We fit out treatment rooms for clinics. Our current customer wants a medical holding arm that clamps to a table and keeps a tablet in front of the patient.

1. Volume is 50 sets a year, in small batches. Aim for EUR 3,500 a set, with at most EUR 2,000 spent on tooling.
2. The tablet measures 241 x 186 x 9 mm and weighs 0.65 kg. Rate the arm for 1 kg. The tablet goes in and out without tools and stays held any way up.
3. The glass must reach 450 mm in from the table's edge, with the screen's centre at any height from 500 to 650 mm above the table. The screen tilts 25 degrees either way and turns from landscape to portrait.
4. A nurse frees, moves and fixes the arm with one hand, up to 60 times a day. She may keep it free for several minutes.
5. With 1 kg on it, a fixed arm must not slip under a 15 N push at the screen's centre, in any direction.
6. A power cut or a pulled lead must leave the arm fixed. Staff must still be able to free it without power.
7. Table tops are 18 to 40 mm thick and may not be drilled. We can give 300 mm of edge, 30 mm on top and 50 mm underneath. Rooms differ, so our fitters set the arm's direction on site.
8. The whole set, with tablet, weighs at most 9 kg.
9. Mains is 100 to 240 V through the clinic's IEC C13 leads, 20 W at most for one arm. The customer may add arms: up to four at a table share one mains lead, moved one at a time. Any equipment standing on the table stays within 180 x 260 x 150 mm, without its cables.
10. The power supply must be approved for medical use. Rooms are at 15 to 30 °C, and surfaces are wiped daily with mild detergent.

---

**What the arm must hold**

Stretched out level, the glass lies 475 mm from the shoulder, 545 from the swivel and 647 from the post. The 1 kg load puts 1 x 9.81 x 0.47 = 4.6 N m on the shoulder. Cradle and stem (about 0.95 kg at 0.4 m) and boom with wrist (about 1 kg at 0.2 m) add 5.7, so about 10 N m in all. The 15 N push adds 7.1 N m there. At the post's foot, 17 N m of weight and a push on a 0.8 m lever make about 29 N m.

**Choosing how it stays put**

| Choice | Taken | Rejected, at the brief's limits |
|---|---|---|
| Fixing the loaded joints | Toothed wheel and pawl, freed by a solenoid | Friction brake: 17 N m at 10 mm radius, friction 0.3 and two faces needs 2.8 kN; a small solenoid starts with 2.7 N |
| Carrying the boom | Gas spring | Counterweight: 6.7 N m at 150 mm needs 4.6 kg, half the mass allowed |
| Second upright axis | Friction clamp | A fourth lock: one more full set of lock pieces, on an axis that no weight turns |
| Holding the table | Two clamps, 134 mm apart | One clamp with a 40 mm pad: 2 faces x 2 kN x 0.2 for wet rubber x 11 mm = 9 N m against turning; the push asks 9.7 |

The cost aim decides the third row, and the hand forces below leave that axis to the fitters. It also makes the three locks one design: 150 alike a year instead of three sets of 50.

**A lock that a 5 W solenoid can open**

At 20 N m the teeth carry 20 / 0.01565 = 1.28 kN. Their flanks stand at about 30 degrees, so the load pushes the pawl out with 0.73 kN and never pinches it. Two 4 mm rollers in line pass that push to an anvil in a bronze guide, whose eye sits on the wheel's near bush. The return spring holds none of it; it pushes the roller carrier home with 1.1 N.

To open, the solenoid turns a lever whose heel gives 2.7 x 12 / 8 = 4 N at the carrier, before friction. The rollers leave the pawl's land, and a cam lifts the pawl 0.8 mm out of a 0.5 mm bite. I estimate that a lock opens under 8 N m, or 5 with a warm coil; this needs a test. Without current the spring drives the pawl home, so a broken wire locks the arm. A knob on each lever frees that joint by finger, between the two walls of a guard.

A shim behind each anvil is chosen at assembly, so that ordinary milling tolerances don't become roller play.

**Torque, axis by axis**

The arm has no motors. Needs are at full stretch with 1 kg and 15 N.

| Axis | Needs, N m | Holds, N m |
|---|---|---|
| Swivel | 8.2 | 20 |
| Column | 7.1 | 10, then slips |
| Shoulder | 11; 17 if the gas spring fails | 20 |
| Wrist | 6.3 | 8 |
| Tilt | 1.3 | about 1.5 |
| Roll | 0.3 | about 1 |

The gas spring gives 120 N on a 56 mm lever, 6.7 N m with the boom level. Its anchors stand 201 to 268 mm apart over the shoulder's swing, inside its 197 to 272 mm.

The overhang tilts the swivel's shaft with about 13 N m, and 21 with the push downward. Two bushes, their seats 15 mm apart, then take 1.4 kN each, 23 MPa on the shorter one's 5 mm seat. Housing and cover are aluminium, to keep the wheel square to the pawl.

**Standing on a table that can't be drilled**

The post stands 46 mm outside the edge, on a jaw with a tongue under each clamp block. About 2 kN on each toe, acting 15 mm inside the edge, holds 4 kN x 15 mm = 60 N m against tipping. The post is 18 mm thick. Under 17 N m of weight it leans 0.3 degrees; a 14 mm one would lean 0.8. A split eye on top lets the fitter choose the heading.

**Holding the tablet**

The tablet stands on a ledge between two clips with rubber liners. One clip rides on a sprung slide, which presses with 26 N and draws out 7 mm. Its lip overlaps the tablet by 5.5 mm, so the tablet then lifts out forwards. A second ledge stands 1 mm over the tablet's top edge.

**Making fifty a year**

The tooling limit rules out moulds and castings. The made pieces are cut from bar and sheet, or printed, apart from coiled springs, a bent handle and the circuit board.

| Pieces | Material | Process | What it asks of the shape |
|---|---|---|---|
| Post, column, boom, stem | 304 | turned, cross-drilled | plain rods; joints by cross screws |
| Jaw, foot, blocks, sockets, spacers, grip | aluminium 6061 | milled, anodised | corners that an end mill can reach |
| Lock housing, cover | aluminium 6061 | milled, powder coated | bush seat and dowel hole open on the same side |
| Lock wheel | 420 | turned, hobbed, rim hardened | room for the hob beside the teeth |
| Pawl, anvil | 420 | milled, hardened, ground | flat faces to grind |
| Pawl guide | phosphor bronze | milled | channels open at the top |
| Cheeks, levers, straps, guards, clips | 304 | laser, some bent | one sheet thickness each |
| Back plate, ledges | ABS, acetal | milled | light, since the wrist has no balance |
| Cable collars | PA12 | printed | a snap-in cable eye |
| Box | steel DC01 | laser, bent, powder coated | folded panels that take the cover's screws |

Aluminium serves the mass limit: the jaw weighs about 0.5 kg, and would weigh 1.4 in steel. Bought parts include solenoids, gas spring, clamping levers, rollers, bushes, disc springs, button, medical supply and connectors.

**Current and cables**

The three coils take 0.21 A each. Full voltage suits them for 10 s at most, so after 0.5 s a timer halves it. They then hold at about 1.2 W each for as long as the button is pressed. The board has four channels and stands behind the front panel, which leaves the floor to the supply.

One four-core harness plugs from lock to lock, with slack loops at the joints. Each coil plugs into a T connector, so a solenoid can be changed alone.

**Assembly and service**

The clamp comes first. Each lock is built, gauged, greased and closed as a unit, and then gets its fork and its drag setting. The arm grows outwards from the post. The gas spring goes on with the boom upright, where it is longest. The first tablet slides in from above before the upper ledge is screwed on; later ones go in past the drawn clip. The box is wired separately. Drag and column grip are reset with screws from outside.

**Check against the brief**

1. Cost: not costed, and neither is the tooling, such as the wheels' 25-degree hob; quotes must settle both before release. One lock design, a friction column and no moulds serve it, but the guards and their flaps, the upper ledge and the spring that the wrist still needs cost extra.
2. Tablet: size and tool-free exchange met; grip to be tested upside down. Sideways, the clip's 26 N exceeds the 9.8 N of the rated load. Upside down, friction alone would hold 2 x 26 x 0.5 = 26 N with dry liners. Wet, at 0.2, that is 10.4 N against 9.8, and a tablet could fall on the patient: so the upper ledge stops its top edge. With its part of the back plate it weighs about 0.06 kg, which puts 0.1 N m on the wrist.
3. Reach: met, 548 mm in from the edge at 650 mm height with the stem level and a 25 mm top, and 536 with a 40 mm one. Over a 25 mm top, centre heights run from 423 to 758 mm, in shoulder steps of up to 17 mm that the wrist can divide. Tilt is 30 degrees either way, roll 90.
4. One hand: missed at the wrist, else to be tested. One button in the grip frees the three locks, and the coils bear being held, but hand forces are a weak spot, below. Wear at 60 moves a day isn't shown: locks, bushes and cables need an endurance run, over a life that the buyer must name.
5. Push: locks and column meet it on paper, once each pawl is in its tooth. The tilt's friction has little margin and is to be tested.
6. Power loss: met for a fixed arm. One that is free at that moment sinks, or waits for a touch, by up to 3.6 degrees a joint before its pawls are in. Each lock has its knob. The outer link must be held while it is pressed.
7. Table: met. Tops from 15 to 45 mm, 22 mm used on top, 39 underneath, and 260 of edge with the handles swung out. The handles are lifted and reset so that they turn outside the edge; a full circle would reach 57 mm in. The heading is free.
8. Mass: open until weighed. As modelled, with the upper ledge and the knobs' guards, the set stays below 8.5 kg by estimate, which leaves 9 - 8.5 = 0.5 kg for the wrist's spring and the guards' flaps.
9. Electrics: to be tested. While the coils pull in, 15.1 W for them and 1.2 W for the board make about 19 W at the mains, if the supply is 85 % efficient. The supply takes 85 to 264 V, and the C14 inlet fits the clinic's C13 leads: met. There are four outlets. The box is 150 x 220 x 129 mm over handle and switches, met. Four arms freed at the same instant would ask 2.5 A of a 2.2 A supply.
10. Supply: a medical one is specified, but its approval isn't shown; a make with an IEC 60601-1 certificate must be chosen, and the set's own safety test is still to be done. From 15 to 30 °C the gas spring's force changes by 15 / 288 = 5 %, which the shoulder's lock bears. Wiping: to be tested. Outer materials bear detergent, but open slots and screws are slow to wipe and can let moisture in.

Weak spots, all open until the buyer has answered and the changes named here are made:
- A lock catches only every 3.6 degrees. Let go between teeth at full stretch, the screen can sink 30 mm at the shoulder and 13 at the wrist. The swivel stays free until a touch takes it into a tooth, up to 34 mm away. Does the buyer accept this slack under the 15 N push?
- The wrist has no balance. Raising the rated load about it alone takes 3.2 N m of weight and 1.5 of drag, 4.7 / 0.102 = 46 N at the button. A spring must carry the empty cradle's share, 3.2 - 9.81 x 0.2 = 1.2 N m, and the drag come down to 0.5, so that the tablet's weight still takes the wrist into a tooth. That leaves (3.2 - 1.2 + 0.5) / 0.102 = 25 N; how the spring behaves with the stem steep has to be worked out.
- Turning the column takes 10 / 0.37 = 27 N at the button with the arm stretched, and 10 / 0.102 = 98 N with the boom upright and the stem level. So fitters must set it, like the heading, and the nurse swings the arm at the swivel: its bushes, at 13 N m / 15 mm = 870 N each, and 0.5 N m of drag ask at most (2 x 870 x 0.2 x 0.006 + 0.5) / 0.172 = 15 N. The screen then turns with the swing; does the buyer accept that a nurse can't easily aim it apart from that?
- A bump on a bare release knob could drop the boom on a patient. So each knob stands between two fixed walls, 6 mm higher than itself and 20 mm apart to let in a fingertip; they clear the fork by 3 mm at the end of its swing. Something narrower than the gap can still reach the knob, so the guard needs a flap that a finger lifts. The lock's slots stay open, so the arm must be wiped with a wrung-out cloth, never sprayed; does the buyer accept that, or must the slots be covered?

**What the model still lacks**

The model that follows doesn't have the wrist's spring yet, nor the flaps on the knobs' guards. Both hold up its release, because one hand must do and a bump mustn't drop the boom.

design.py (build123d, millimetres) builds the pieces and their assembly, and ends with product, the parts list, where each made piece names the folder of its shop programs. Its other words: bodies: what moves as one, the first standing still; joins: how the copies of a body hold; joints: a tree, each at 0 in the pose drawn; stops: copies that meet at the end of a range; loops: pins that close a linkage; followers: pushed along until they touch; springs: their two ends; cables: drawn only; order: each copy with the way it comes from, and how far; show: about six seconds of the product at work; stands: false if it is held, hung or bolted down; mounted: what a wall, door or bench holds; in_place: wound, tied or threaded where it sits; carries: the load of its use; yearly: how many are made in a year; spec: the ratings, loads, sizes and flows of such a product; drives: what moves each axis; tools: tool points with their payload; tolerances: datums, sizes and fits that matter, by piece. Part 1 of 4:

FILE: design.py
"""Medical tablet holding arm: table clamp, three solenoid-released joint locks, gas spring, cradle and control box."""

import math
from functools import cache
from typing import NamedTuple

from build123d import *


# ---------------------------------------------------------------- links and pose
SWIVEL_Z = 340  # table to the middle of the swivel link
POST_TO_SWIVEL = 102
SWIVEL_TO_COLUMN = 70
COLUMN_TO_SHOULDER = 140
BOOM_L = 268
STEM_L = 158
TEETH = 100
STEP = 360 / TEETH  # a locked joint stands on whole steps
HEADING = -114
SWIVEL_NOW, SHOULDER_NOW, WRIST_NOW = (steps * STEP for steps in (19, 8, 16))
COLUMN_NOW, TILT_NOW = 17.6, 2
LOCK_SWING = 107  # the fork's spacer then lies on the housing
COLUMN_SWING, TILT_SWING, ROLL_SWING = 135, 30, 90

ROD_D = 14
SLIP = 0.03  # comes off every shaft
LEAD = 0.5  # lead-in chamfer

# ---------------------------------------------------------------- holes
WAYS = {"+X": (1, 0, 0), "-X": (-1, 0, 0), "+Y": (0, 1, 0), "-Y": (0, -1, 0), "+Z": (0, 0, 1), "-Z": (0, 0, -1)}
PITCH = {3: 0.5, 4: 0.7, 5: 0.8, 6: 1, 8: 1.25, 12: 1.75}
CLEAR = {3: 3.4, 4: 4.5, 5: 5.5, 6: 6.6}
REAM_STOCK, REAM_ROOM = 0.2, 1  # a reamer's pilot is so much smaller and deeper
POINT, JIG_POINT, DRILL_STEP = 140, 118, 0.05


class Holes(NamedTuple):
    """Holes of one size that open on one side of a piece."""

    kind: str  # drilled, tapped, reamed, bored (flat bottom) or sunk (only a mouth)
    d: float
    depth: float
    side: str
    places: list
    through: bool = False
    head: tuple = ()  # counterbore: diameter, depth
    lead: float = 0
    core: float = 0  # depth of the tap drill, where it isn't two pitches below the thread

    @property
    def pilot(self):
        """Diameter and depth of the drill that goes first."""
        if self.kind == "tapped":
            return round(self.d - PITCH[self.d], 2), self.depth if self.through else self.core or self.depth + 2 * PITCH[self.d]
        if self.kind == "reamed":
            return round(round((self.d - REAM_STOCK) / DRILL_STEP) * DRILL_STEP, 2), self.depth + (0 if self.through else REAM_ROOM)
        return self.d, self.depth


def facing(point, side):
    return Plane(origin=point, z_dir=WAYS.get(side, side)).location


def hole_shape(holes, point=POINT):
    mouth = (holes.head[0] if holes.head else holes.d) / 2
    outline = [(0, 0), (mouth + holes.lead, 0), (mouth, -holes.lead)]
    if holes.head:
        outline += [(mouth, -holes.head[1]), (holes.d / 2, -holes.head[1])]
    depth = holes.lead if holes.kind == "sunk" else holes.depth
    if holes.kind == "reamed" and point == JIG_POINT:  # in a jig the reamer goes as deep as the drill
        depth = holes.pilot[1]
    outline.append((holes.d / 2, -depth))
    if holes.through or holes.kind in ("bored", "sunk"):
        outline.append((0, -depth))
    else:
        d, deep = holes.pilot
        outline += [(d / 2, -depth), (d / 2, -deep), (0, -deep - d / 2 / math.tan(math.radians(point / 2)))]
    with BuildPart() as shape:
        with BuildSketch(Plane.XZ):
            Polygon(*dict.fromkeys(outline), align=None)
        revolve(axis=Axis.Z)
    return shape.part


def drill(*groups, point=POINT):
    """Cuts groups of holes into the part that is being built."""
    for holes in groups:
        shape = hole_shape(holes, point)
        add([facing(place, holes.side) * shape for place in holes.places], mode=Mode.SUBTRACT)


def polar(r, angle):
    return r * math.cos(math.radians(angle)), r * math.sin(math.radians(angle))


def level(points, z):
    return [(x, y, z) for x, y in points]


def stop_groove(r, first, last):
    """A curved groove whose ends meet a stop pin that stands at the angles first and last."""
    spare = math.degrees(GROOVE_PLAY / 2 / r)
    with BuildSketch() as groove:
        with BuildLine(mode=Mode.PRIVATE) as path:
            CenterArc((0, 0), r, first + spare, last - first - 2 * spare)
        SlotArc(path.edge(), STOP_PIN + GROOVE_PLAY)
    return groove.sketch


def bent_section(corners, t, r):
    """The section of a sheet of thickness t along its middle line, with bends of inner radius r."""
    with BuildSketch() as section:
        with BuildLine():
            FilletPolyline(*corners, radius=r + t / 2)
        trace(line_width=t)
    return section.sketch


def turned(outline):
    """A body of revolution about Z from its half section."""
    with BuildPart() as body:
        with BuildSketch(Plane.XZ):
            Polygon(*outline, align=None)
        revolve(axis=Axis.Z)
    return body.part


def solid_of(outline):
    return turned([(0, outline[0][1]), *outline, (0, outline[-1][1])])


UP = (Align.CENTER, Align.CENTER, Align.MIN)
DOWN = (Align.CENTER, Align.CENTER, Align.MAX)
STOP_PIN, GROOVE_PLAY = 4, 0.4
DOWEL, PRESS = 3, 0.02  # a pressed pin's hole is cut with an undersize dowel reamer
KEY_D, KEY_L, KEY_SEAT = 6, 12, 4  # ISO 7379: a shoulder screw keys each rod against turning, and draws it to its seat's wall
SEAT_ROOM = 0.5  # under a keyed rod's end
RELIEF_R = 1.6  # where an end mill runs out of a corner that a spring sits in

# ---------------------------------------------------------------- lock unit
# Three alike. X runs along the inner link, the solenoid lies toward +Y, the pivot is Z, and -Z is the near side.
# A toothed pawl lies in the wheel. The load pushes it out against two rollers in line, which stand on an anvil. The solenoid's lever
# rolls them off the pawl's land in their carrier, whose cam then lifts the pawl; a spring rolls them back and drives the pawl in.
# At 0.3 N on the carrier for each N m on the teeth, the solenoid opens a lock that holds 8 N m, or nearly 5 with a coil 50 K warm.
# Teeth, rollers, guide and lever are greased; the drag washers run dry.
# Housing and cover are aluminium, coated white on the outside only: they keep the wheel square to the pawl under the overhanging arm.
LOCK_R, LOCK_NOSE, LOCK_TAPER, LOCK_END, LOCK_FACE, SPLIT = 20, 18, -13, -46, 16, 3
LOCK_SCREWS = [(x, y) for x in (-13.5, -41.5) for y in (-15, 15)]
LOCK_SCREW_SINK = 3.5
LOCK_DOWEL = (-21, -15.5)  # with the lever's pivot it locates the cover
BUSH_D, NEAR_BUSH_L, FAR_BUSH_L, BUSH_FLANGE, BUSH_T = 14, 9, 6, 20, 1
SHAFT_D, SQUARE, SQUARE_PLAY, SQUARE_R = 12, 9, 0.02, 0.5
MODULE, HOB_ANGLE, SHIFT, WHEEL_W, WHEEL_FILLET = 0.3, 25, 2, 7, 0.8  # the shift slants the flanks to 30 degrees, so that they never pinch the pawl
PITCH_R = MODULE * TEETH / 2
WHEEL_R, WHEEL_ROOT = PITCH_R + (SHIFT + 1) * MODULE, PITCH_R + (SHIFT - 1.25) * MODULE
PAWL_TEETH, PAWL_BITE, PAWL_ROOT_PLAY = 5, 0.5, 0.06
PAWL_W, PAWL_H, PAWL_PIN_X, END_PLAY = 8, 8, -23, 0.1
PAWL_TOP = SPLIT - END_PLAY
PAWL_LOW, PAWL_Z = PAWL_TOP - PAWL_H, PAWL_TOP - PAWL_H / 2
WHEEL_LOW, WHEEL_TOP = PAWL_Z - WHEEL_W / 2, PAWL_Z + WHEEL_W / 2
WHEEL_ROOM, ROOM_FLOOR = 32.4, PAWL_LOW - END_PLAY
# The bronze guide ties the anvil to the wheel's bearing: its eye sits on the near bush, and it floats lengthwise in the housing, whose warmth and sizes then don't count.
GUIDE_FRONT, GUIDE_BACK, GUIDE_W, GUIDE_T, GUIDE_R, GUIDE_PLAY = -16.5, -44, 22, 10, 3, 0.04
GUIDE_WALL, GUIDE_FLOAT, GUIDE_FLOOR, SOLE_BACK, SOLE_T = 3, 0.3, PAWL_LOW - GUIDE_PLAY, -28, 2  # the sole thickens its eye
GUIDE_SLIP, SOLE_RELIEF = 0.06, 0.2  # the slip comes off the guide's width and top; it lies on its back end, and the sole hangs clear
GUIDE_TOP, SOLE_LOW = SPLIT - GUIDE_SLIP, SPLIT - GUIDE_T - SOLE_T
SOLE_DEPTH = GUIDE_T + SOLE_T + SOLE_RELIEF
# Each lock is gauged with its pawl home, and gets the shims, 0.2 to 0.8 in steps of 0.05, that leave the rollers 0.05 to 0.1 of play.
ANVIL_SEAT, ANVIL_SHIM, ANVIL_L, ROLLER_D, ROLLER_PLAY, ROLLER_ROOM = GUIDE_BACK + GUIDE_WALL, (4, 8, 0.5), 4.5, 4, 0.08, 4.2  # DIN 988
ANVIL_BACK = ANVIL_SEAT + ANVIL_SHIM[2]
ANVIL_W = 7.9  # its flanks stay as milled and hardened, and stand clear of the pawl's channel
CARRIER_X = ANVIL_BACK + ANVIL_L + ROLLER_D
ROLLERS_X, PAWL_LAND = (CARRIER_X - ROLLER_D / 2, CARRIER_X + ROLLER_D / 2), CARRIER_X + ROLLER_D + ROLLER_PLAY
LAND_EDGE, RAMP = -0.4, 35  # the land reaches so far past the rollers' line, and then falls away
CARRIER_W, CARRIER_TAIL, CARRIER_HEAD, CARRIER_FRONT, CARRIER_LOW, CARRIER_TRAVEL = 5.4, -7.5, 12.5, -19, -2.5, 2.6
CAM_W, CAM_IDLE = 5, 1.2  # the cam takes the pawl's pin once the carrier has gone so far
SPRING_D, SPRING_WIRE, SPRING_COILS, SPRING_FREE, SPRING_L = 5, 0.35, 8, 16.7, 10  # 1.1 N locked, 1.5 N released
SPRING_SEAT, SPRING_Z, SPRING_ROOM = CARRIER_TAIL - SPRING_L, PAWL_TOP - SPRING_D / 2, (8, SPRING_D + 2 * END_PLAY)
LEVER_PIVOT, LEVER_END = LOCK_SCREWS[3], (-40.5, 38)  # the solenoid's pin meets the lever nearly level with its pivot, and hardly slides
LEVER_T, LEVER_W, LEVER_HUB, LEVER_EYE, LEVER_FINGER = 2, 5, 8.6, 7.2, 4
LEVER_HEEL, LEVER_TOE = 8, 15.5  # the heel starts the loaded rollers, the toe gives the travel
LEVER_LOW = SPLIT + END_PLAY
LEVER_ROOM = 2.4
PIVOT_D, PIVOT_BORE, PIVOT_SEATS = 5, 3.2, (5, 2.6)  # a sleeve round a housing screw, so deep in housing and cover
PIVOT_L = sum(PIVOT_SEATS) + LEVER_ROOM - 2 * END_PLAY
SIGHT_SLOT, LEVER_SLOT, SLOT_WALL, RECESS_OPEN = (-17, -24), -35, 18, 26  # two slots open the cover's side: one shows the carrier, and the lever leaves by the other
LEVER_RECESS = [(SIGHT_SLOT[0], CARRIER_TAIL - CARRIER_TRAVEL), (SIGHT_SLOT[0], RECESS_OPEN), (SIGHT_SLOT[1], RECESS_OPEN), (SIGHT_SLOT[1], SLOT_WALL), (LEVER_SLOT, SLOT_WALL),
                (LEVER_SLOT, RECESS_OPEN), (-52, RECESS_OPEN), (-52, 10), (-38, 10), (-38, CARRIER_TAIL - CARRIER_TRAVEL)]
# Three set screws in the far cheek press a plate, two keyed washers and two soft disc springs in series: 2 x 0.3 x 10 mm, or 0.6 N m for each 100 N.
# The drag only steadies the hand that carries the tablet. It is set by a spring balance, under what the weight asks, so that a joint let go between teeth sinks into the next.
DRAG_AF, DRAG_R, DRAG_BORE, DRAG_T, DRAG_PLAY = 28, 5, 12.4, 2.5, 0.06
DRAG_DISC, DRAG_SHIM = (12.2, 25, 0.7, 1.6), (12.05, 18, 0.3)  # DIN 2093 C and DIN 988
DRAG_SET = (1.55, 1.5, 1.45)  # the discs' heights at swivel, shoulder and wrist: 0.5, 1 and 1.5 N m; the screws reach from slack to 3.6 N m
DRAG_PLATE_D, DRAG_PLATE_T, DRAG_GAP = 27, 1.2, 0.6  # the gap to the cheek takes up the stack's tolerances
DRAG_SCREWS, DRAG_SCREW_L, DOG_D, DOG_L = [polar(10.5, angle) for angle in (0, 120, 240)], 5, 2.5, 1  # ISO 4028: their dog points turn the plate with the cheek
CHEEK_R, CHEEK_T, CHEEK_END, CHEEK_BLEND, CHEEK_CORNER = 16, 3, 47, 26, 1.5
CHEEK_IN = LOCK_FACE + 1
CHEEK_OUT = CHEEK_IN + CHEEK_T
CHEEK_SCREWS = [(x, y) for x in (29.5, 41.5) for y in (-14, 14)]
SHAFT_SHORT = 0.3  # the shaft ends inside the cheeks, so that the pivot screws draw them hard onto its shoulders
PIVOT_WASHER = (6.4, 16, 1.5)
NEAR_FLOOR = DRAG_T + BUSH_T - CHEEK_IN  # the floors of the drag washers' pockets
FAR_FLOOR = CHEEK_IN - DRAG_GAP - DRAG_PLATE_T - DRAG_T - 2 * (DRAG_SET[1] + DRAG_SHIM[2]) - BUSH_T
DISC_SEAT = FAR_FLOOR + BUSH_T + DRAG_SHIM[2]
DRAG_PLATE_Z = [DISC_SEAT + 2 * h + DRAG_SHIM[2] + DRAG_T for h in DRAG_SET]
SPACER_START, SPACER_SEAT, SPACER_SCREW_X, SPACER_SINK = 25, 27, 35.5, 4.5
SOCKET_FACE, SOCKET_STEP, SOCKET_END, NECK = 19, -68, -86, 16
SOCKET_SEAT, SOCKET_SCREW_X, ANCHOR_X = -52, -76, -58
SOCKET_BOLT_Y, SOCKET_BOLT_Z, SOCKET_BOLT_SINK = 8, 11, 4.5
DOWEL_ROOM = 0.1  # the housing's dowel locates the socket, and the cover's has room in it
BACK_CLIP = (-55, -LOCK_R, 0)  # at the wrist a second clip holds the button's lead here
STRAP_T, STRAP_W, STRAP_X, STRAP_SCREW_Y, STRAP_TONGUE = 2, 17, -77, 13, -52
STRAP_SCREW_X = -75.5
STRAP_SLOT = 5  # the solenoid is set along these slots until its pin touches the lever
GUARD_T, GUARD_GAP, GUARD_TOP, GUARD_X = 1, 20, 48, (-78, -62, -36)  # a fingertip fits between its walls; they rise 6 over the lever's knob and end 3 before the fork
COIL_X, COIL_Y, COIL_Z = -65, 28, LEVER_LOW + LEVER_T / 2  # the solenoid's middle
COIL_L, COIL_W, COIL_H, COIL_T, COIL_AXIS, COIL_HOLES = 30, 16, 14, 1.2, 7.9, 15
COIL_BASE = COIL_Y + COIL_AXIS
PLUNGER_D, PUSH_PIN_D, PLUNGER_TAIL, STROKE = 5.5, 2, 21, 2.2
CORE_L, POLE_CONE, POLE_TIP, POLE_DEPTH = 9, 50, 2.8, 2.7  # the plunger's cone closes into the fixed core
POLE_L, POLE_SEAT = (PLUNGER_D - POLE_TIP) / 2 / math.tan(math.radians(POLE_CONE / 2)), COIL_L / 2 - CORE_L + POLE_DEPTH
COIL_TAGS = [(x, COIL_Y + 3, COIL_Z + COIL_W / 2) for x in (COIL_X - COIL_L / 2 + 1.7, COIL_X + COIL_L / 2 - 1.7)]
BLOCK_CORNER = 1.5


def lock_outline():
    x, y = polar(LOCK_NOSE, math.degrees(math.atan2(LOCK_R, LOCK_TAPER) - math.acos(LOCK_NOSE / math.hypot(LOCK_R, LOCK_TAPER))))
    with BuildSketch() as outline:
        with BuildLine():
            ThreePointArc((x, y), (LOCK_NOSE, 0), (x, -y))
            Polyline((x, -y), (LOCK_TAPER, -LOCK_R), (LOCK_END, -LOCK_R), (LOCK_END, LOCK_R), (LOCK_TAPER, LOCK_R), (x, y))
        make_face()
    return outline.sketch


def guide_outline(back=GUIDE_BACK, room=0.0, width=GUIDE_W - GUIDE_SLIP):
    """From a back edge to the eye round the near bush; a pocket has room at both ends, and the full width."""
    with BuildSketch() as outline:
        with Locations((room, 0)):
            Rectangle(2 * room - back, width, align=(Align.MAX, Align.CENTER))
        fillet(outline.vertices().group_by(Axis.X)[0], GUIDE_R)
        with Locations((room, 0)):
            Circle(width / 2)
    return outline.sketch


def lever_room():
    with BuildSketch() as room:
        Polygon(*LEVER_RECESS, align=None)
        fillet(room.vertices().group_by(Axis.Y)[0], GUIDE_R)
    return room.sketch


def spring_room():
    with BuildSketch() as room:
        with Locations((CARRIER_X, SPRING_SEAT)):
            RectangleRounded(SPRING_ROOM[0], SPRING_L, RELIEF_R, align=(Align.CENTER, Align.MIN))
    return room.sketch


def pivot_seat():
    with BuildSketch() as seat:
        with Locations(LEVER_PIVOT):
            Circle(PIVOT_D / 2)
    return seat.sketch


def drag_outline(play=0.0):
    with BuildSketch() as outline:
        RegularPolygon((DRAG_AF - play) / 2, 6, major_radius=False, rotation=30)
        fillet(outline.vertices(), DRAG_R)
    return outline.sketch


def foot_holes(z):
    """Where the socket is bolted and dowelled to one half of the housing."""
    return [
        Holes("tapped", 4, 11, "-X", [(LOCK_END, y, z) for y in (-SOCKET_BOLT_Y, SOCKET_BOLT_Y)]),
        Holes("reamed", DOWEL - PRESS, 6, "-X", [(LOCK_END, 0, z)], lead=0.3),
    ]


HOUSING_HOLES = [
    Holes("reamed", BUSH_D, LOCK_FACE + SPLIT - SOLE_DEPTH, "+Z", [(0, 0, SPLIT - SOLE_DEPTH)], through=True),
    Holes("drilled", CLEAR[3], LOCK_FACE + SPLIT, "-Z", level(LOCK_SCREWS, -LOCK_FACE), through=True, head=(6, LOCK_SCREW_SINK)),
    Holes("reamed", DOWEL - PRESS, 7, "+Z", level([LOCK_DOWEL], SPLIT), lead=0.3),
    Holes("sunk", BUSH_D, 0, "-Z", [(0, 0, NEAR_FLOOR)], lead=LEAD),
    *foot_holes(-SOCKET_BOLT_Z),
]
COVER_HOLES = [
    Holes("reamed", BUSH_D, LOCK_FACE - SPLIT, "-Z", [(0, 0, SPLIT)], through=True, lead=LEAD),
    Holes("tapped", 3, LOCK_FACE - SPLIT, "-Z", level(LOCK_SCREWS, SPLIT), through=True, head=(CLEAR[3], 4)),
    Holes("sunk", 3, 0, "+Z", level(LOCK_SCREWS, LOCK_FACE), lead=0.2),
    Holes("reamed", DOWEL, 8, "-Z", level([LOCK_DOWEL], SPLIT)),
    Holes("sunk", BUSH_D, 0, "+Z", [(0, 0, FAR_FLOOR)], lead=LEAD),
    *foot_holes(SOCKET_BOLT_Z),
]


def make_lock_housing():
    with BuildPart() as housing:
        with BuildSketch(Plane.XY.offset(-LOCK_FACE)):
            add(lock_outline())
        extrude(amount=LOCK_FACE + SPLIT)
        with BuildSketch(Plane.XY.offset(SPLIT)):
            Circle(WHEEL_ROOM / 2)
        extrude(amount=ROOM_FLOOR - SPLIT, mode=Mode.SUBTRACT)
        for back, depth in ((GUIDE_BACK, GUIDE_T), (SOLE_BACK, SOLE_DEPTH)):
            with BuildSketch(Plane.XY.offset(SPLIT)):
                add(guide_outline(back, GUIDE_FLOAT, GUIDE_W))
            extrude(amount=-depth, mode=Mode.SUBTRACT)
        with BuildSketch(Plane.XY.offset(SPLIT)):
            add(spring_room())
        extrude(amount=-SPRING_ROOM[1], mode=Mode.SUBTRACT)
        with BuildSketch(Plane.XY.offset(SPLIT)):
            add(pivot_seat())
        extrude(amount=-PIVOT_SEATS[0], mode=Mode.SUBTRACT)
        with BuildSketch(Plane.XY.offset(NEAR_FLOOR)):
            add(drag_outline())
        extrude(amount=-LOCK_FACE - NEAR_FLOOR, mode=Mode.SUBTRACT)
        drill(*HOUSING_HOLES)
    return housing.part


def make_lock_cover():
    with BuildPart() as cover:
        with BuildSketch(Plane.XY.offset(SPLIT)):
            add(lock_outline())
        extrude(amount=LOCK_FACE - SPLIT)
        with BuildSketch(Plane.XY.offset(SPLIT)):
            add(lever_room())
        extrude(amount=LEVER_ROOM, mode=Mode.SUBTRACT)
        with BuildSketch(Plane.XY.offset(SPLIT + LEVER_ROOM)):
            add(pivot_seat())
        extrude(amount=PIVOT_SEATS[1], mode=Mode.SUBTRACT)
        with BuildSketch(Plane.XY.offset(FAR_FLOOR)):
            add(drag_outline())
        extrude(amount=LOCK_FACE - FAR_FLOOR, mode=Mode.SUBTRACT)
        drill(*COVER_HOLES)
    return cover.part


def make_drag_washer():
    with BuildPart() as washer:
        extrude(drag_outline(DRAG_PLAY), amount=DRAG_T)
        Hole(DRAG_BORE / 2)
    return washer.part


def make_drag_plate():
    with BuildPart() as plate:
        with BuildSketch():
            Circle(DRAG_PLATE_D / 2)
            Circle(DRAG_BORE / 2, mode=Mode.SUBTRACT)
            with Locations(*DRAG_SCREWS):
                Circle(DOG_D / 2 + 0.1, mode=Mode.SUBTRACT)
        extrude(amount=DRAG_PLATE_T)
    return plate.part


def flanks(gaps, inner, outer):
    """The corners of so many of the wheel's tooth gaps, between two radii; the middle one lies on the -X axis."""
    def half_gap(r):
        hob = math.radians(HOB_ANGLE)
        slant = math.acos(PITCH_R * math.cos(hob) / r)
        return STEP / 4 + math.degrees(math.tan(slant) - slant - math.tan(hob) + hob - 2 * SHIFT * math.tan(hob) / TEETH)

    return [polar(r, 180 + (k - gaps // 2) * STEP + way * half_gap(r)) for k in range(gaps) for r, way in ((outer, -1), (inner, -1), (inner, 1), (outer, 1))]


SHAFT_END, SHAFT_SHOULDER = CHEEK_OUT - SHAFT_SHORT, CHEEK_IN
WHEEL_HOLES = [Holes("tapped", 6, 11, side, [(0, 0, way * SHAFT_END)]) for side, way in (("+Z", 1), ("-Z", -1))]


def make_lock_wheel():
    with BuildPart() as wheel:
        Cylinder((SHAFT_D - SLIP) / 2, 2 * SHAFT_END)
        chamfer(wheel.edges().filter_by(GeomType.CIRCLE), LEAD)
        with BuildSketch(Plane.XY.offset(SHAFT_SHOULDER), Plane.XY.offset(-SHAFT_END)):
            Circle(SHAFT_D)
            Rectangle(SQUARE, SQUARE, mode=Mode.SUBTRACT)
        extrude(amount=SHAFT_END - SHAFT_SHOULDER, mode=Mode.SUBTRACT)
        with BuildSketch(Plane.XY.offset(WHEEL_LOW)):
            Polygon(*flanks(TEETH, WHEEL_ROOT, WHEEL_R), align=None)  # the involutes are drawn straight
        extrude(amount=WHEEL_W)
        fillet(wheel.edges().filter_by(GeomType.CIRCLE).filter_by_position(Axis.Z, -WHEEL_W, WHEEL_W), WHEEL_FILLET)
        drill(*WHEEL_HOLES)
    return wheel.part


PAWL_FACE = flanks(PAWL_TEETH, WHEEL_R - PAWL_BITE, WHEEL_R + PAWL_ROOT_PLAY)
PAWL_HOLES = [Holes("drilled", DOWEL, PAWL_H, "+Z", [(PAWL_PIN_X, 0, PAWL_TOP)], through=True, lead=0.3)]
SLOPE = math.tan(math.radians(RAMP))


def pawl_outline(face=PAWL_FACE, stock=0.0):
    """Its teeth, flanks, ramp and land; flanks and land may carry stock for grinding."""
    front, half = face[0][0], PAWL_W / 2 + stock
    with BuildSketch() as outline:
        Polygon((front, half), (PAWL_LAND - stock, half), (PAWL_LAND - stock, LAND_EDGE + stock / SLOPE), (PAWL_LAND + (half + LAND_EDGE) * SLOPE, -half), (front, -half), *reversed(face), align=None)
    return outline.sketch


def make_pawl():
    with BuildPart() as pawl:
        with BuildSketch(Plane.XY.offset(PAWL_LOW)):
            add(pawl_outline())
        extrude(amount=PAWL_H)
        drill(*PAWL_HOLES)
    return pawl.part


def anvil_outline(stock=0.0):
    with BuildSketch() as outline:
        with Locations((ANVIL_BACK + ANVIL_L / 2, 0)):
            Rectangle(ANVIL_L + 2 * stock, ANVIL_W)
    return outline.sketch


def make_anvil():
    with BuildPart() as anvil:
        with BuildSketch(Plane.XY.offset(PAWL_LOW)):
            add(anvil_outline())
        extrude(amount=PAWL_H)
    return anvil.part


def make_roller():
    with BuildPart() as roller:
        Cylinder(ROLLER_D / 2, PAWL_H, align=UP)
        chamfer(roller.edges().filter_by(GeomType.CIRCLE), 0.3)
    return roller.part


def carrier_plate():
    with BuildSketch() as plate:
        with Locations((CARRIER_X - CARRIER_W / 2, CARRIER_TAIL)):
            Rectangle(CARRIER_FRONT - CARRIER_X + CARRIER_W / 2, CARRIER_HEAD - CARRIER_TAIL, align=(Align.MIN, Align.MIN))
        fillet(plate.vertices().group_by(Axis.X)[-1], GUIDE_R)
    return plate.sketch


def carrier_rib():
    with BuildSketch() as rib:
        with Locations((CARRIER_X, CARRIER_TAIL)):
            Rectangle(CARRIER_W, GUIDE_W / 2 - CARRIER_TAIL, align=(Align.CENTER, Align.MIN))
    return rib.sketch


def roller_slot():
    with BuildSketch() as slot:
        with Locations((CARRIER_X, 0)):
            Rectangle(3 * CARRIER_W, ROLLER_ROOM)
    return slot.sketch


def cam_slot():
    """It slants like the pawl's ramp; its front flank lifts the pin."""
    x = PAWL_PIN_X - (CAM_W - DOWEL) / 2 / math.cos(math.radians(RAMP))
    start, end = (Vector(x - (y - CAM_IDLE) * SLOPE, y) for y in (-0.3, CARRIER_TRAVEL))
    with BuildSketch() as slot:
        SlotCenterPoint((start + end) / 2, end, CAM_W)
    return slot.sketch


def make_roller_carrier():
    with BuildPart() as carrier:
        with BuildSketch(Plane.XY.offset(LEVER_LOW)):
            add(carrier_plate())
            add(cam_slot(), mode=Mode.SUBTRACT)
        extrude(amount=LEVER_T)
        with BuildSketch(Plane.XY.offset(CARRIER_LOW)):
            add(carrier_rib())
            add(roller_slot(), mode=Mode.SUBTRACT)
        extrude(amount=LEVER_LOW - CARRIER_LOW)
    return carrier.part


GUIDE_BORE = Holes("reamed", BUSH_D, GUIDE_FLOOR - SOLE_LOW, "+Z", [(0, 0, GUIDE_FLOOR)], through=True)
GUIDE_LEAD = Holes("sunk", BUSH_D, 0, "-Z", [(0, 0, SOLE_LOW)], lead=0.3)


def guide_channels():
    """Down to its floor: the room for the wheel, the channel for pawl and anvil, the relief at its end, and the room that the rollers run into."""
    with BuildSketch() as front:
        with Locations((GUIDE_FRONT, 0)):
            Rectangle(WHEEL_ROOM, WHEEL_ROOM, align=(Align.MIN, Align.CENTER))
    with BuildSketch() as along:
        with Locations((ANVIL_SEAT, 0)):
            Rectangle(GUIDE_FRONT - ANVIL_SEAT + PAWL_W, PAWL_W + GUIDE_PLAY, align=(Align.MIN, Align.CENTER))
    with BuildSketch() as relief:
        with Locations((ANVIL_SEAT + RELIEF_R, 0)):
            SlotCenterToCenter(PAWL_W + GUIDE_PLAY, 2 * RELIEF_R, rotation=90)
    with BuildSketch() as room:
        with Locations((CARRIER_X, -CARRIER_TRAVEL)):
            SlotCenterToCenter(ROLLER_D, ROLLER_D + 1)
    return front.sketch, along.sketch, relief.sketch, room.sketch


def carrier_channel():
    with BuildSketch() as across:
        with Locations((CARRIER_X, 0)):
            Rectangle(CARRIER_W + 2 * GUIDE_PLAY, GUIDE_W + 2 * CARRIER_W)
    return across.sketch


def make_pawl_guide():
    with BuildPart() as guide:
        for back, depth in ((GUIDE_BACK, GUIDE_T), (SOLE_BACK, GUIDE_T + SOLE_T)):
            with BuildSketch(Plane.XY.offset(SPLIT - depth)):
                add(guide_outline(back))
            extrude(amount=depth - GUIDE_SLIP)
        for outline, floor in ((guide_channels(), GUIDE_FLOOR), (carrier_channel(), CARRIER_LOW - GUIDE_PLAY)):
            with BuildSketch(Plane.XY.offset(SPLIT)):
                add(outline)
            extrude(amount=floor - SPLIT, mode=Mode.SUBTRACT)
        drill(GUIDE_BORE, GUIDE_LEAD)
    return guide.part


def make_pawl_spring():
    with BuildPart() as spring:
        Cylinder(SPRING_D / 2, SPRING_L, align=UP)
        Hole(SPRING_D / 2 - SPRING_WIRE)
    return spring.part


PIVOT_R = (PIVOT_D - SLIP) / 2
PIVOT_OUTLINE = [(PIVOT_R - 0.2, 0), (PIVOT_R, 0.2), (PIVOT_R, PIVOT_L - 0.2), (PIVOT_R - 0.2, PIVOT_L)]
PIVOT_HOLE = Holes("drilled", PIVOT_BORE, PIVOT_L, "+Z", [(0, 0, PIVOT_L)], through=True)


def make_lever_pivot():
    with BuildPart() as pivot:
        add(solid_of(PIVOT_OUTLINE))
        drill(PIVOT_HOLE)
    return pivot.part


LEVER_HOLES = [
    Holes("reamed", PIVOT_D, LEVER_T, "+Z", level([LEVER_PIVOT], LEVER_T), through=True),
    Holes("tapped", 3, LEVER_T, "+Z", level([LEVER_END], LEVER_T), through=True),
]


def lever_outline():
    x, y = LEVER_PIVOT
    with BuildSketch() as outline:
        for a, b, width in ((LEVER_PIVOT, (x + LEVER_TOE, y), LEVER_FINGER), ((LEVER_END[0], y), LEVER_END, LEVER_W)):
            SlotCenterPoint((Vector(a) + Vector(b)) / 2, b, width)
        for place, r in ((LEVER_END, LEVER_EYE / 2), (LEVER_PIVOT, LEVER_HUB / 2), ((x + LEVER_HEEL, y), y - CARRIER_HEAD)):
            with Locations(place):
                Circle(r)
    return outline.sketch


def make_release_lever():
    with BuildPart() as lever:
        extrude(lever_outline(), amount=LEVER_T)
        drill(*LEVER_HOLES)
    return lever.part


CHEEK_HOLES = Holes("drilled", CLEAR[4], CHEEK_T, "+Z", level(CHEEK_SCREWS, CHEEK_T), through=True)
DRAG_THREADS = Holes("tapped", 4, CHEEK_T, "+Z", level(DRAG_SCREWS, CHEEK_T), through=True)


def cheek_outline():
    flare = LOCK_R - CHEEK_R
    blend_r = (CHEEK_BLEND**2 + LOCK_R**2 - CHEEK_R**2) / (2 * flare)  # one arc from the nose to the straight side
    x, y = polar(CHEEK_R, math.degrees(math.atan2(blend_r - LOCK_R, -CHEEK_BLEND)))
    with BuildSketch() as outline:
        with BuildLine():
            ThreePointArc((x, y), (-CHEEK_R, 0), (x, -y))
            RadiusArc((x, y), (CHEEK_BLEND, LOCK_R), blend_r)
            RadiusArc((CHEEK_BLEND, -LOCK_R), (x, -y), blend_r)
            FilletPolyline((CHEEK_BLEND, LOCK_R), (CHEEK_END, LOCK_R), (CHEEK_END, -LOCK_R), (CHEEK_BLEND, -LOCK_R), radius=CHEEK_CORNER)
        make_face()
    return outline.sketch


def make_cheek():
    with BuildPart() as cheek:
        with BuildSketch():
            add(cheek_outline())
            RectangleRounded(SQUARE + SQUARE_PLAY, SQUARE + SQUARE_PLAY, SQUARE_R, mode=Mode.SUBTRACT)
        extrude(amount=CHEEK_T)
        drill(CHEEK_HOLES)
    return cheek.part


def make_far_cheek():
    with BuildPart() as cheek:
        add(make_cheek())
        drill(DRAG_THREADS)
    return cheek.part


SPACER_HOLES = [
    Holes("bored", ROD_D, CHEEK_END - SPACER_SEAT + SEAT_ROOM, "+X", [(CHEEK_END, 0, 0)], lead=LEAD),
    Holes("reamed", KEY_D + 0.02, LOCK_R, "+Y", [(SPACER_SCREW_X, LOCK_R, 0)], through=True, head=(10.5, SPACER_SINK)),
    Holes("tapped", 4, 9, "+Z", level(CHEEK_SCREWS, CHEEK_IN)),
    Holes("tapped", 4, 9, "-Z", level(CHEEK_SCREWS, -CHEEK_IN)),
]


def spacer_outline():
    """Its two lands lie flat on the housing's sides at the ends of the swing."""
    c, s = polar(1, LOCK_SWING - 90)
    side = [(SPACER_START, (SPACER_START * c - LOCK_R) / s), (LOCK_R * (1 + s) / c, LOCK_R), (CHEEK_END, LOCK_R)]
    with BuildSketch() as outline:
        Polygon(*[(x, -y) for x, y in side], *reversed(side), align=None)
        fillet(outline.vertices().group_by(Axis.X)[-1], CHEEK_CORNER)
    return outline.sketch


def make_spacer():
    with BuildPart() as spacer:
        extrude(spacer_outline(), amount=CHEEK_IN, both=True)
        drill(*SPACER_HOLES)
    return spacer.part


SOCKET_BOLTS = Holes("drilled", CLEAR[4], LOCK_END - SOCKET_END, "-X", [(SOCKET_END, y, z) for z in (-SOCKET_BOLT_Z, SOCKET_BOLT_Z) for y in (-SOCKET_BOLT_Y, SOCKET_BOLT_Y)], through=True, head=(7.5, SOCKET_BOLT_SINK))
STRAP_SCREWS = [(STRAP_SCREW_X, y) for y in (-STRAP_SCREW_Y, STRAP_SCREW_Y)]
SOCKET_HOLES = [
    Holes("bored", ROD_D, SOCKET_SEAT + SEAT_ROOM - SOCKET_END, "-X", [(SOCKET_END, 0, 0)], lead=LEAD),
    SOCKET_BOLTS,
    Holes("reamed", DOWEL, 5.5, "+X", [(LOCK_END, 0, -SOCKET_BOLT_Z)], lead=0.3),
    Holes("reamed", DOWEL + DOWEL_ROOM, 5.5, "+X", [(LOCK_END, 0, SOCKET_BOLT_Z)], lead=0.3),
    Holes("reamed", KEY_D + 0.02, NECK, "-Y", [(SOCKET_SCREW_X, -NECK, 0)], through=True),
    Holes("tapped", 5, SOCKET_FACE - 5, "-Z", [(ANCHOR_X, 0, -SOCKET_FACE)], through=True),
    Holes("tapped", 4, SOCKET_FACE - 5, "+Z", [(ANCHOR_X, 0, SOCKET_FACE)], through=True),
    Holes("tapped", 3, 7, "-Z", level(STRAP_SCREWS, -NECK)),
    Holes("tapped", 4, 9.5, "-Y", [BACK_CLIP]),
]


def socket_outlines():
    """The sections of the head and of the neck, across the link."""
    with BuildSketch(Plane.YZ.offset(SOCKET_STEP)) as head:
        RectangleRounded(2 * LOCK_R, 2 * SOCKET_FACE, BLOCK_CORNER)
    with BuildSketch(Plane.YZ.offset(SOCKET_END)) as neck:
        Rectangle(2 * NECK, 2 * NECK)
    return head.sketch, neck.sketch


def make_socket():
    head, neck = socket_outlines()
    with BuildPart() as socket:
        extrude(head, amount=LOCK_END - SOCKET_STEP)
        extrude(neck, amount=SOCKET_STEP - SOCKET_END)
        drill(*SOCKET_HOLES)
    return socket.part


STRAP_TOP = COIL_Z + COIL_W / 2
COIL_SCREWS = [(COIL_X + way * COIL_HOLES / 2, COIL_BASE + STRAP_T + GUARD_T, COIL_Z) for way in (-1, 1)]


def make_solenoid_strap():
    low, out = -NECK - STRAP_T / 2, COIL_BASE + STRAP_T / 2
    with BuildPart() as strap:
        with BuildSketch(Plane.YZ.offset(STRAP_X)):
            add(bent_section([(-NECK - 1, low), (out, low), (out, STRAP_TOP)], STRAP_T, STRAP_T))
        extrude(amount=STRAP_W / 2, both=True)
        with Locations((STRAP_X, COIL_BASE, COIL_Z)):  # the tongue under the solenoid
            Box(STRAP_TONGUE - STRAP_X, STRAP_T, COIL_W, align=(Align.MIN, Align.MIN, Align.CENTER))
        drill(Holes("drilled", CLEAR[3], STRAP_T, "+Z", level(STRAP_SCREWS, -NECK), through=True))
        with BuildSketch(Plane.XZ.offset(-COIL_BASE)):
            with Locations(*[(x, z) for x, _, z in COIL_SCREWS]):
                SlotOverall(STRAP_SLOT, CLEAR[3])
        extrude(amount=-STRAP_T, mode=Mode.SUBTRACT)
    return strap.part


def make_knob_guard():
    """Its walls stand on both sides of the lever's knob, and its floor ends before it."""
    tail, start, end = GUARD_X
    floor, half = COIL_BASE + STRAP_T, (GUARD_GAP + GUARD_T) / 2
    with BuildPart() as guard:
        with BuildSketch(Plane.YZ.offset(start)):
            add(bent_section([(GUARD_TOP, COIL_Z - half), (floor + GUARD_T / 2, COIL_Z - half), (floor + GUARD_T / 2, COIL_Z + half), (GUARD_TOP, COIL_Z + half)], GUARD_T, GUARD_T))
        extrude(amount=end - start)
        with Locations((tail, floor, COIL_Z)):
            Box(STRAP_TONGUE - tail, GUARD_T, COIL_W, align=(Align.MIN, Align.MIN, Align.CENTER))
        with Locations((STRAP_TONGUE, floor, COIL_Z)):
            Box(end - start, 3 * GUARD_T, COIL_W, align=(Align.MIN, Align.CENTER, Align.CENTER), mode=Mode.SUBTRACT)
        with BuildSketch(Plane.XZ.offset(-floor)):
            with Locations(*[(x, z) for x, _, z in COIL_SCREWS]):
                SlotOverall(STRAP_SLOT, CLEAR[3])
        extrude(amount=-GUARD_T, mode=Mode.SUBTRACT)
    return guard.part


# The solenoid's parts lie along Z, push pin up, with their base toward +Y.
def make_solenoid_frame():
    with BuildPart() as frame:
        with Locations((0, COIL_AXIS, 0)):
            Box(COIL_W, COIL_H, COIL_L, align=(Align.CENTER, Align.MAX, Align.CENTER))
        with Locations((0, COIL_AXIS - COIL_T, 0)):
            Box(COIL_W, COIL_H, COIL_L - 2 * COIL_T, align=(Align.CENTER, Align.MAX, Align.CENTER), mode=Mode.SUBTRACT)
        with Locations((0, 0, COIL_L / 2)):
            Cylinder(PLUNGER_D / 2, CORE_L, align=DOWN)  # fixed core
        with Locations((0, 0, POLE_SEAT)):
            Cone(PLUNGER_D / 2, POLE_TIP / 2, POLE_L, align=DOWN, mode=Mode.SUBTRACT)
        Cylinder(PUSH_PIN_D / 2 + 0.1, COIL_L, mode=Mode.SUBTRACT)
        Cylinder(PLUNGER_D / 2 + 0.1, COIL_L, align=DOWN, mode=Mode.SUBTRACT)
        drill(Holes("tapped", 3, COIL_T, "+Y", [(0, COIL_AXIS, way * COIL_HOLES / 2) for way in (-1, 1)], through=True))
    return frame.part


def make_solenoid_coil():
    inside, across = COIL_L - 2 * COIL_T, 2 * (COIL_H - COIL_AXIS)
    with BuildPart() as coil:
        Cylinder(across / 2 - 0.4, inside)
        with Locations((0, 0, 0.5 - inside / 2), (0, 0, inside / 2 - 0.5)):
            Box(COIL_W - 0.5, across, 1)  # the bobbin's ends
            with Locations((-COIL_W / 2, 3, 0)):
                Box(3, 2, 0.6)  # solder tags
        Hole(PLUNGER_D / 2 + 0.1)
    return coil.part


def make_solenoid_plunger():
    tip, face, back = LEVER_END[0] - LEVER_W / 2 - COIL_X, POLE_SEAT - STROKE, -COIL_L / 2
    with BuildPart() as plunger:
        add(turned([(0, back - PLUNGER_TAIL), (0.8, back - PLUNGER_TAIL), (4.5, back - 6), (PLUNGER_D / 2, back - 6), (PLUNGER_D / 2, face - POLE_L), (POLE_TIP / 2, face),
                    (PUSH_PIN_D / 2, face), (PUSH_PIN_D / 2, tip), (0, tip)]))
        with Locations((0, 0, COIL_L / 2)):
            Cylinder(2.5, 1, align=UP)  # ring that keeps the plunger in
    return plunger.part


# ---------------------------------------------------------------- table clamp
# The post stands in a foot on a jaw that reaches under the table. Behind the table's edge two clamping levers draw their blocks down on its top.
# 2.8 kN in each stud leave 2 kN on each block's toe; they hold over 100 N m about the post, and 60 N m over the table's edge.
POST_D = 18
EYE_BORE, EYE_SLIT, POST_EYE_H, LINK_EYE_H = 16, 1.5, 32, 17
POST_BORE = POST_D + 0.1  # slides over the drawn bar
TABLE_T, TABLE_RANGE, TABLE_EDGE = 25, (15, 45), -46  # the tops that it takes, and where their edge lies
BLOCK_X, BLOCK_W, BLOCK_H, BLOCK_FRONT, BLOCK_BACK = 67, 40, 18, -68, -10
BLOCKS = (-BLOCK_X, BLOCK_X)
FACE_T, TOE_L = 1, 14  # rubber under each block's toe and on the jaw
CLAMPING_Y, CLAMPING_L, CLAMPING_RISE, CLAMPING_HUB, CLAMPING_H, CLAMPING_NECK, CLAMPING_NECK_H = -40, 63, 15, 17, 37, 13, 11
CLAMPING_D, CLAMPING_STUD, CLAMPING_WASHER = 8, 80, (8.1, 14, 1)
BLOCK_TOP = FACE_T + BLOCK_H
CLAMPING_Z = BLOCK_TOP + CLAMPING_WASHER[2]
BLOCK_PIN_Y, BLOCK_PIN_D, BLOCK_PIN_L, BLOCK_PIN_SEAT = -20, 12, 80, 14  # it slides in the jaw, and keeps the block level and square
BLOCK_PIN_LOW = FACE_T + BLOCK_PIN_SEAT - BLOCK_PIN_L
JAW_H, JAW_FRONT, JAW_BAR, JAW_BACK, JAW_FILLET = 20, -85, -34, -8, 8
JAW_TOP = -TABLE_T - FACE_T
JAW_LOW = JAW_TOP - JAW_H
JAW_INSERT_D, JAW_INSERT_L = 12, 12.5
LIFT_SPRING_D, LIFT_SPRING_WIRE, LIFT_SPRING_COILS, LIFT_SPRING_FREE, LIFT_SPRING_SEAT = 11, 0.9, 14, 68, 8  # round each stud, 5 to 17 N: it lifts the block off the table
LIFT_SPRING_L = FACE_T + LIFT_SPRING_SEAT - JAW_TOP
POST_FOOT_W, POST_FOOT_TOP = 36, 20
POST_FOOT_BOLTS = [(x, y) for x in (-12, 12) for y in (-12, 12)]
CROSS_Z = [JAW_TOP + 10, POST_FOOT_TOP - 10]  # two shoulder screws key the post in its foot
POST_LOW, POST_SHOULDER = JAW_LOW, SWIVEL_Z - POST_EYE_H / 2
POST_OUTLINE = [(POST_D / 2 - 1, POST_LOW), (POST_D / 2, POST_LOW + 1), (POST_D / 2, POST_SHOULDER), ((EYE_BORE - SLIP) / 2, POST_SHOULDER),
                ((EYE_BORE - SLIP) / 2, POST_SHOULDER + POST_EYE_H - LEAD), ((EYE_BORE - SLIP) / 2 - LEAD, POST_SHOULDER + POST_EYE_H)]


def cross_holes(side, places, keyed=True, d=ROD_D):
    """A rod's holes for its cross screws: the thread, and the seat of a shoulder."""
    return [Holes("reamed", KEY_D + 0.02, KEY_SEAT, side, places)] * keyed + [Holes("tapped", 5, d, side, places, through=True)]


POST_HOLES = cross_holes("+Y", [(0, POST_D / 2, z) for z in CROSS_Z], d=POST_D)


def make_post():
    with BuildPart() as post:
        add(solid_of(POST_OUTLINE))
        drill(*POST_HOLES, point=JIG_POINT)
    return post.part


POST_FOOT_HOLES = [
    Holes("reamed", POST_BORE, POST_FOOT_TOP - JAW_TOP, "-Z", [(0, 0, JAW_TOP)], through=True, lead=LEAD),
    Holes("tapped", 6, 12, "-Z", level(POST_FOOT_BOLTS, JAW_TOP)),
    Holes("sunk", POST_BORE, 0, "+Z", [(0, 0, POST_FOOT_TOP)], lead=LEAD),
    Holes("reamed", KEY_D + 0.02, POST_FOOT_W / 2, "+Y", [(0, POST_FOOT_W / 2, z) for z in CROSS_Z], through=True),
]


def post_foot_outline():
    with BuildSketch() as outline:
        RectangleRounded(POST_FOOT_W, POST_FOOT_W, BLOCK_CORNER)
    return outline.sketch


def make_post_foot():
    with BuildPart() as foot:
        with BuildSketch(Plane.XY.offset(JAW_TOP)):
            add(post_foot_outline())
        extrude(amount=POST_FOOT_TOP - JAW_TOP)
        drill(*POST_FOOT_HOLES)
    return foot.part


JAW_HOLES = [
    Holes("reamed", POST_BORE, JAW_H, "+Z", [(0, 0, JAW_TOP)], through=True, lead=LEAD),
    Holes("drilled", CLEAR[6], JAW_H, "+Z", level(POST_FOOT_BOLTS, JAW_TOP), through=True),
    Holes("tapped", JAW_INSERT_D, JAW_H, "+Z", [(x, CLAMPING_Y, JAW_TOP) for x in BLOCKS], through=True),
    Holes("reamed", BLOCK_PIN_D + 0.06, JAW_H, "+Z", [(x, BLOCK_PIN_Y, JAW_TOP) for x in BLOCKS], through=True, lead=LEAD),
]


def jaw_outline():
    """A bar with a tongue under each block, and a lug under the post's foot."""
    inner, outer, lug = BLOCK_X - BLOCK_W / 2, BLOCK_X + BLOCK_W / 2, POST_FOOT_W / 2
    half = [(inner, JAW_BAR), (inner, JAW_FRONT), (outer, JAW_FRONT), (outer, JAW_BACK), (lug, JAW_BACK), (lug, lug)]
    with BuildSketch() as outline:
        Polygon(*half, *[(-x, y) for x, y in reversed(half)], align=None)
        inside = [v for v in outline.vertices() if (round(abs(v.X)), round(v.Y)) in ((inner, JAW_BAR), (lug, JAW_BACK))]
        outside = outline.vertices() - inside
        fillet(inside, JAW_FILLET)
        fillet(outside, BLOCK_CORNER)
    return outline.sketch


def make_jaw():
    with BuildPart() as jaw:
        with BuildSketch(Plane.XY.offset(JAW_LOW)):
            add(jaw_outline())
        extrude(amount=JAW_H)
        drill(*JAW_HOLES)
    return jaw.part


BLOCK_HOLES = [
    Holes("drilled", CLAMPING_D + 0.5, BLOCK_H, "-Z", [(0, CLAMPING_Y, 0)], through=True, head=(LIFT_SPRING_D + 1, LIFT_SPRING_SEAT)),
    Holes("bored", BLOCK_PIN_D - PRESS, BLOCK_PIN_SEAT, "-Z", [(0, BLOCK_PIN_Y, 0)], lead=LEAD),
]


def pad_outline(front, back):
    with BuildSketch() as outline:
        with Locations((0, (front + back) / 2)):
            RectangleRounded(BLOCK_W, back - front, BLOCK_CORNER)
    return outline.sketch


def make_clamp_block():
    with BuildPart() as block:
        extrude(pad_outline(BLOCK_FRONT, BLOCK_BACK), amount=BLOCK_H)
        drill(*BLOCK_HOLES)
    return block.part


def make_block_face():
    with BuildPart() as face:
        extrude(pad_outline(BLOCK_FRONT, BLOCK_FRONT + TOE_L), amount=FACE_T)
    return face.part


def make_jaw_face():
    with BuildPart() as face:
        extrude(pad_outline(JAW_FRONT, TABLE_EDGE), amount=FACE_T)
    return face.part


def make_lift_spring():
    with BuildPart() as spring:
        Cylinder(LIFT_SPRING_D / 2, LIFT_SPRING_L, align=UP)
        Hole(LIFT_SPRING_D / 2 - LIFT_SPRING_WIRE)
    return spring.part


def make_clamping_lever():
    """Its handle points along X. Lifted, it turns freely on its stud."""
    hub, neck, root = CLAMPING_HUB / 2, CLAMPING_NECK / 2, CLAMPING_H - 5.5
    with BuildPart() as lever:
        for x, wide, high in ((hub / 2, 5, 4.5), (CLAMPING_L, 5, 3.2)):
            with BuildSketch(Plane((x, 0, root + (x - hub / 2) * math.tan(math.radians(CLAMPING_RISE))), x_dir=(0, 1, 0), z_dir=(1, 0, 0))):
                Ellipse(wide, high)
        loft()
        fillet(lever.edges().group_by(Axis.X)[-1], 1.5)
        add(turned([*shank(CLAMPING_D, CLAMPING_STUD), (neck - LEAD, 0), (neck, LEAD), (neck, CLAMPING_NECK_H), (hub - 1, CLAMPING_NECK_H), (hub, CLAMPING_NECK_H + 3),
                    (hub - LEAD, CLAMPING_H - 1.5), (hub - 2, CLAMPING_H), (0, CLAMPING_H)]))
        with BuildSketch(Plane.XY.offset(CLAMPING_H)):  # the screw that holds the handle
            Circle(4.6)
            Circle(4.2, mode=Mode.SUBTRACT)
            RegularPolygon(1.5, 6, major_radius=False)
        extrude(amount=-2, mode=Mode.SUBTRACT)
    return lever.part

CLAMP_W, CLAMP_H, CLAMP_R, CLAMP_EAR, CLAMP_EAR_W, CLAMP_EAR_H, CLAMP_SCREW_X, CLAMP_SCREW_Y = 27, 18, 7, -22, 13, 10, -17.5, 4
CLAMP_EYE, CLAMP_EYE_D, CLAMP_EYE_GAP = (15, 9), 5, 3.4  # the cable snaps in through the gap
CLAMP_Z, LABEL_Z = (42, 287), 165
LABEL_W, LABEL_H, LABEL_T = 76, 28, 1
HOLDER_Z = LABEL_Z + 9


def make_cable_collar():
    with BuildPart() as collar:
        with BuildSketch():
            RectangleRounded(CLAMP_W, CLAMP_W, CLAMP_R)
            with Locations(CLAMP_EYE):
                Circle(CLAMP_EYE_D / 2 + 1.6)
                Circle(CLAMP_EYE_D / 2, mode=Mode.SUBTRACT)
                Rectangle(CLAMP_EYE_D, CLAMP_EYE_GAP, align=(Align.MIN, Align.CENTER), mode=Mode.SUBTRACT)
        extrude(amount=CLAMP_H / 2, both=True)
        with Locations((0, CLAMP_SCREW_Y, 0)):
            Box(-CLAMP_EAR, CLAMP_EAR_W, CLAMP_EAR_H, align=(Align.MAX, Align.MAX, Align.CENTER))
        Hole(POST_BORE / 2)
        Box(-CLAMP_EAR, EYE_SLIT, CLAMP_H, align=(Align.MAX, Align.CENTER, Align.CENTER), mode=Mode.SUBTRACT)
        drill(Holes("drilled", 2.3, CLAMP_EAR_W, "+Y", [(CLAMP_SCREW_X, CLAMP_SCREW_Y, 0)], through=True, head=(3.2, CLAMP_SCREW_Y)))
    return collar.part


def make_label_plate():
    with BuildPart() as plate:
        with BuildSketch():
            RectangleRounded(LABEL_W, LABEL_H, 1)
        extrude(amount=LABEL_T)
    return plate.part


# ---------------------------------------------------------------- eyes, rods and collar
class Eye(NamedTuple):
    """A split eye round Z with a shank toward -X."""

    h: float
    w: float
    back: float
    front: float
    reach: float  # to the shank's end
    cross: float  # to its cross screw
    screw: int  # the clamp screws' thread
    screws: list  # their x and z
    seat: tuple = ()  # counterbore for a stack of springs

    @property
    def holes(self):
        places = [(x, self.w / 2, z) for x, z in self.screws]
        return [
            Holes("reamed", EYE_BORE, self.h, "+Z", [(0, 0, self.h / 2)], through=True, lead=LEAD),
            Holes("drilled", CLEAR[self.screw], self.w / 2, "+Y", places, head=self.seat),
            Holes("tapped", self.screw, self.w, "+Y", places, through=True),
            *cross_holes("+Y", [(-self.cross, ROD_D / 2, 0)]),
        ]


# The column turns in a slit, greased bush. Nine disc springs, three by three, close the link's thin-walled eye on it with 2 kN and follow its wear:
# 0.02 off the diameter costs an eighth of the grip. The screw is set so that the column turns at 10 to 11 N m, which puts 19 N m at most on the swivel.
EYE_DISC, EYE_DISC_H, EYE_NEST, EYE_PACKS, EYE_SEAT = (6.2, 12.5, 0.7, 1), 0.78, 3, 3, (13, 3)  # DIN 2093 A, and its pressed height
EYE_PACK_H = (EYE_NEST - 1) * EYE_DISC[2] + EYE_DISC_H
POST_EYE = Eye(POST_EYE_H, 22, -13, 16, POST_TO_SWIVEL + SOCKET_SEAT, POST_TO_SWIVEL + SOCKET_SCREW_X, 4, [(11.5, z) for z in (-10, 0, 10)])  # its screws hold over 40 N m
LINK_EYE = Eye(LINK_EYE_H, 20, -15, 20, SWIVEL_TO_COLUMN - SPACER_SEAT, SWIVEL_TO_COLUMN - SPACER_SCREW_X, 6, [(12.5, 0)], EYE_SEAT)
COLUMN_STOP_R, COLUMN_STOP_ANGLE = 11.7, 150
COLUMN_STOP = Holes("reamed", STOP_PIN - PRESS, 12, "+Z", level([polar(COLUMN_STOP_R, COLUMN_STOP_ANGLE)], LINK_EYE_H / 2))
ROD_R = (ROD_D - SLIP) / 2


def eye_of(eye):
    with BuildPart() as body:
        with Locations(facing((-eye.reach, 0, 0), "+X")):
            Cylinder(ROD_R, eye.reach + eye.back, align=UP)
        chamfer(body.edges().sort_by(Axis.X)[0], LEAD)
        with Locations((eye.back, 0, 0)):
            Box(eye.front - eye.back, eye.w, eye.h, align=(Align.MIN, Align.CENTER, Align.CENTER))
        drill(*eye.holes)
        Box(eye.front, EYE_SLIT, eye.h, align=(Align.MIN, Align.CENTER, Align.CENTER), mode=Mode.SUBTRACT)
    return body.part


def make_post_eye():
    return eye_of(POST_EYE)


def make_link_eye():
    with BuildPart() as eye:
        add(eye_of(LINK_EYE))
        drill(COLUMN_STOP)
    return eye.part


COLUMN_BUSH_L, COLUMN_BUSH_R = 16, EYE_BORE / 2  # its slit lets it spring in, so that the eye has no play to close
COLUMN_BUSH_OUTLINE = [(COLUMN_BUSH_R - 0.2, 0), (COLUMN_BUSH_R, 0.2), (COLUMN_BUSH_R, COLUMN_BUSH_L - 0.2), (COLUMN_BUSH_R - 0.2, COLUMN_BUSH_L)]
COLUMN_BUSH_BORE = Holes("reamed", ROD_D, COLUMN_BUSH_L, "+Z", [(0, 0, COLUMN_BUSH_L)], through=True, lead=0.3)


def make_column_bush():
    with BuildPart() as bush:
        add(solid_of(COLUMN_BUSH_OUTLINE))
        drill(COLUMN_BUSH_BORE)
        Box(EYE_BORE, EYE_SLIT, COLUMN_BUSH_L, align=(Align.MIN, Align.CENTER, Align.MIN), mode=Mode.SUBTRACT)
    return bush.part


class Rod(NamedTuple):
    """A rod along Z with cross holes."""

    length: float
    holes: list

    @property
    def outline(self):
        return [(ROD_R - LEAD, 0), (ROD_R, LEAD), (ROD_R, self.length - LEAD), (ROD_R - LEAD, self.length)]


def socket_end(length):
    return cross_holes("-Y", [(0, -ROD_D / 2, length - SOCKET_SEAT + SOCKET_SCREW_X)])


SPACER_END = cross_holes("+Y", [(0, ROD_D / 2, SPACER_SCREW_X - SPACER_SEAT)])
GRIP_START, GRIP_END, GRIP_W, GRIP_SEAT, GRIP_SCREW_X, GRIP_SET_X = 68, 140, 22, 92, 75, 87
COLUMN_TAIL = 52  # under the middle of the link
SHIM_T, SHIM_D, CIRCLIP_T, CIRCLIP_GROOVE = 0.5, 19, 1, (13.4, 1.1)  # DIN 471
COLUMN_GROOVE_TOP = COLUMN_TAIL - LINK_EYE_H / 2 - SHIM_T - 0.3  # with its end play
COLLAR_D, COLLAR_H = 30, 10
COLLAR_GROOVE, COLLAR_PIN, COLLAR_PIN_Z = 3.8, 4, 6.8
COLLAR_Z = LINK_EYE_H / 2 + SHIM_T
COLUMN_L, BOOM_ROD_L = COLUMN_TAIL + COLUMN_TO_SHOULDER + SOCKET_SEAT, BOOM_L + SOCKET_SEAT - SPACER_SEAT
COLUMN = Rod(COLUMN_L, [*socket_end(COLUMN_L), Holes("drilled", COLLAR_PIN, ROD_D, "+X", [(ROD_D / 2, 0, COLUMN_TAIL + COLLAR_Z + COLLAR_PIN_Z)], through=True)])
BOOM = Rod(BOOM_ROD_L, SPACER_END + socket_end(BOOM_ROD_L))
STEM = Rod(GRIP_SEAT - SPACER_SEAT, SPACER_END + cross_holes("+Y", [(0, ROD_D / 2, GRIP_SCREW_X - SPACER_SEAT)], keyed=False))


def rod_of(rod):
    with BuildPart() as body:
        add(solid_of(rod.outline))
        drill(*rod.holes, point=JIG_POINT)
    return body.part


def make_column():
    with BuildPart() as column:
        add(rod_of(COLUMN))
        with BuildSketch(Plane.XY.offset(COLUMN_GROOVE_TOP)):
            Circle(ROD_D)
            Circle(CIRCLIP_GROOVE[0] / 2, mode=Mode.SUBTRACT)
        extrude(amount=-CIRCLIP_GROOVE[1], mode=Mode.SUBTRACT)
    return column.part


def make_boom():
    return rod_of(BOOM)


def make_stem():
    return rod_of(STEM)
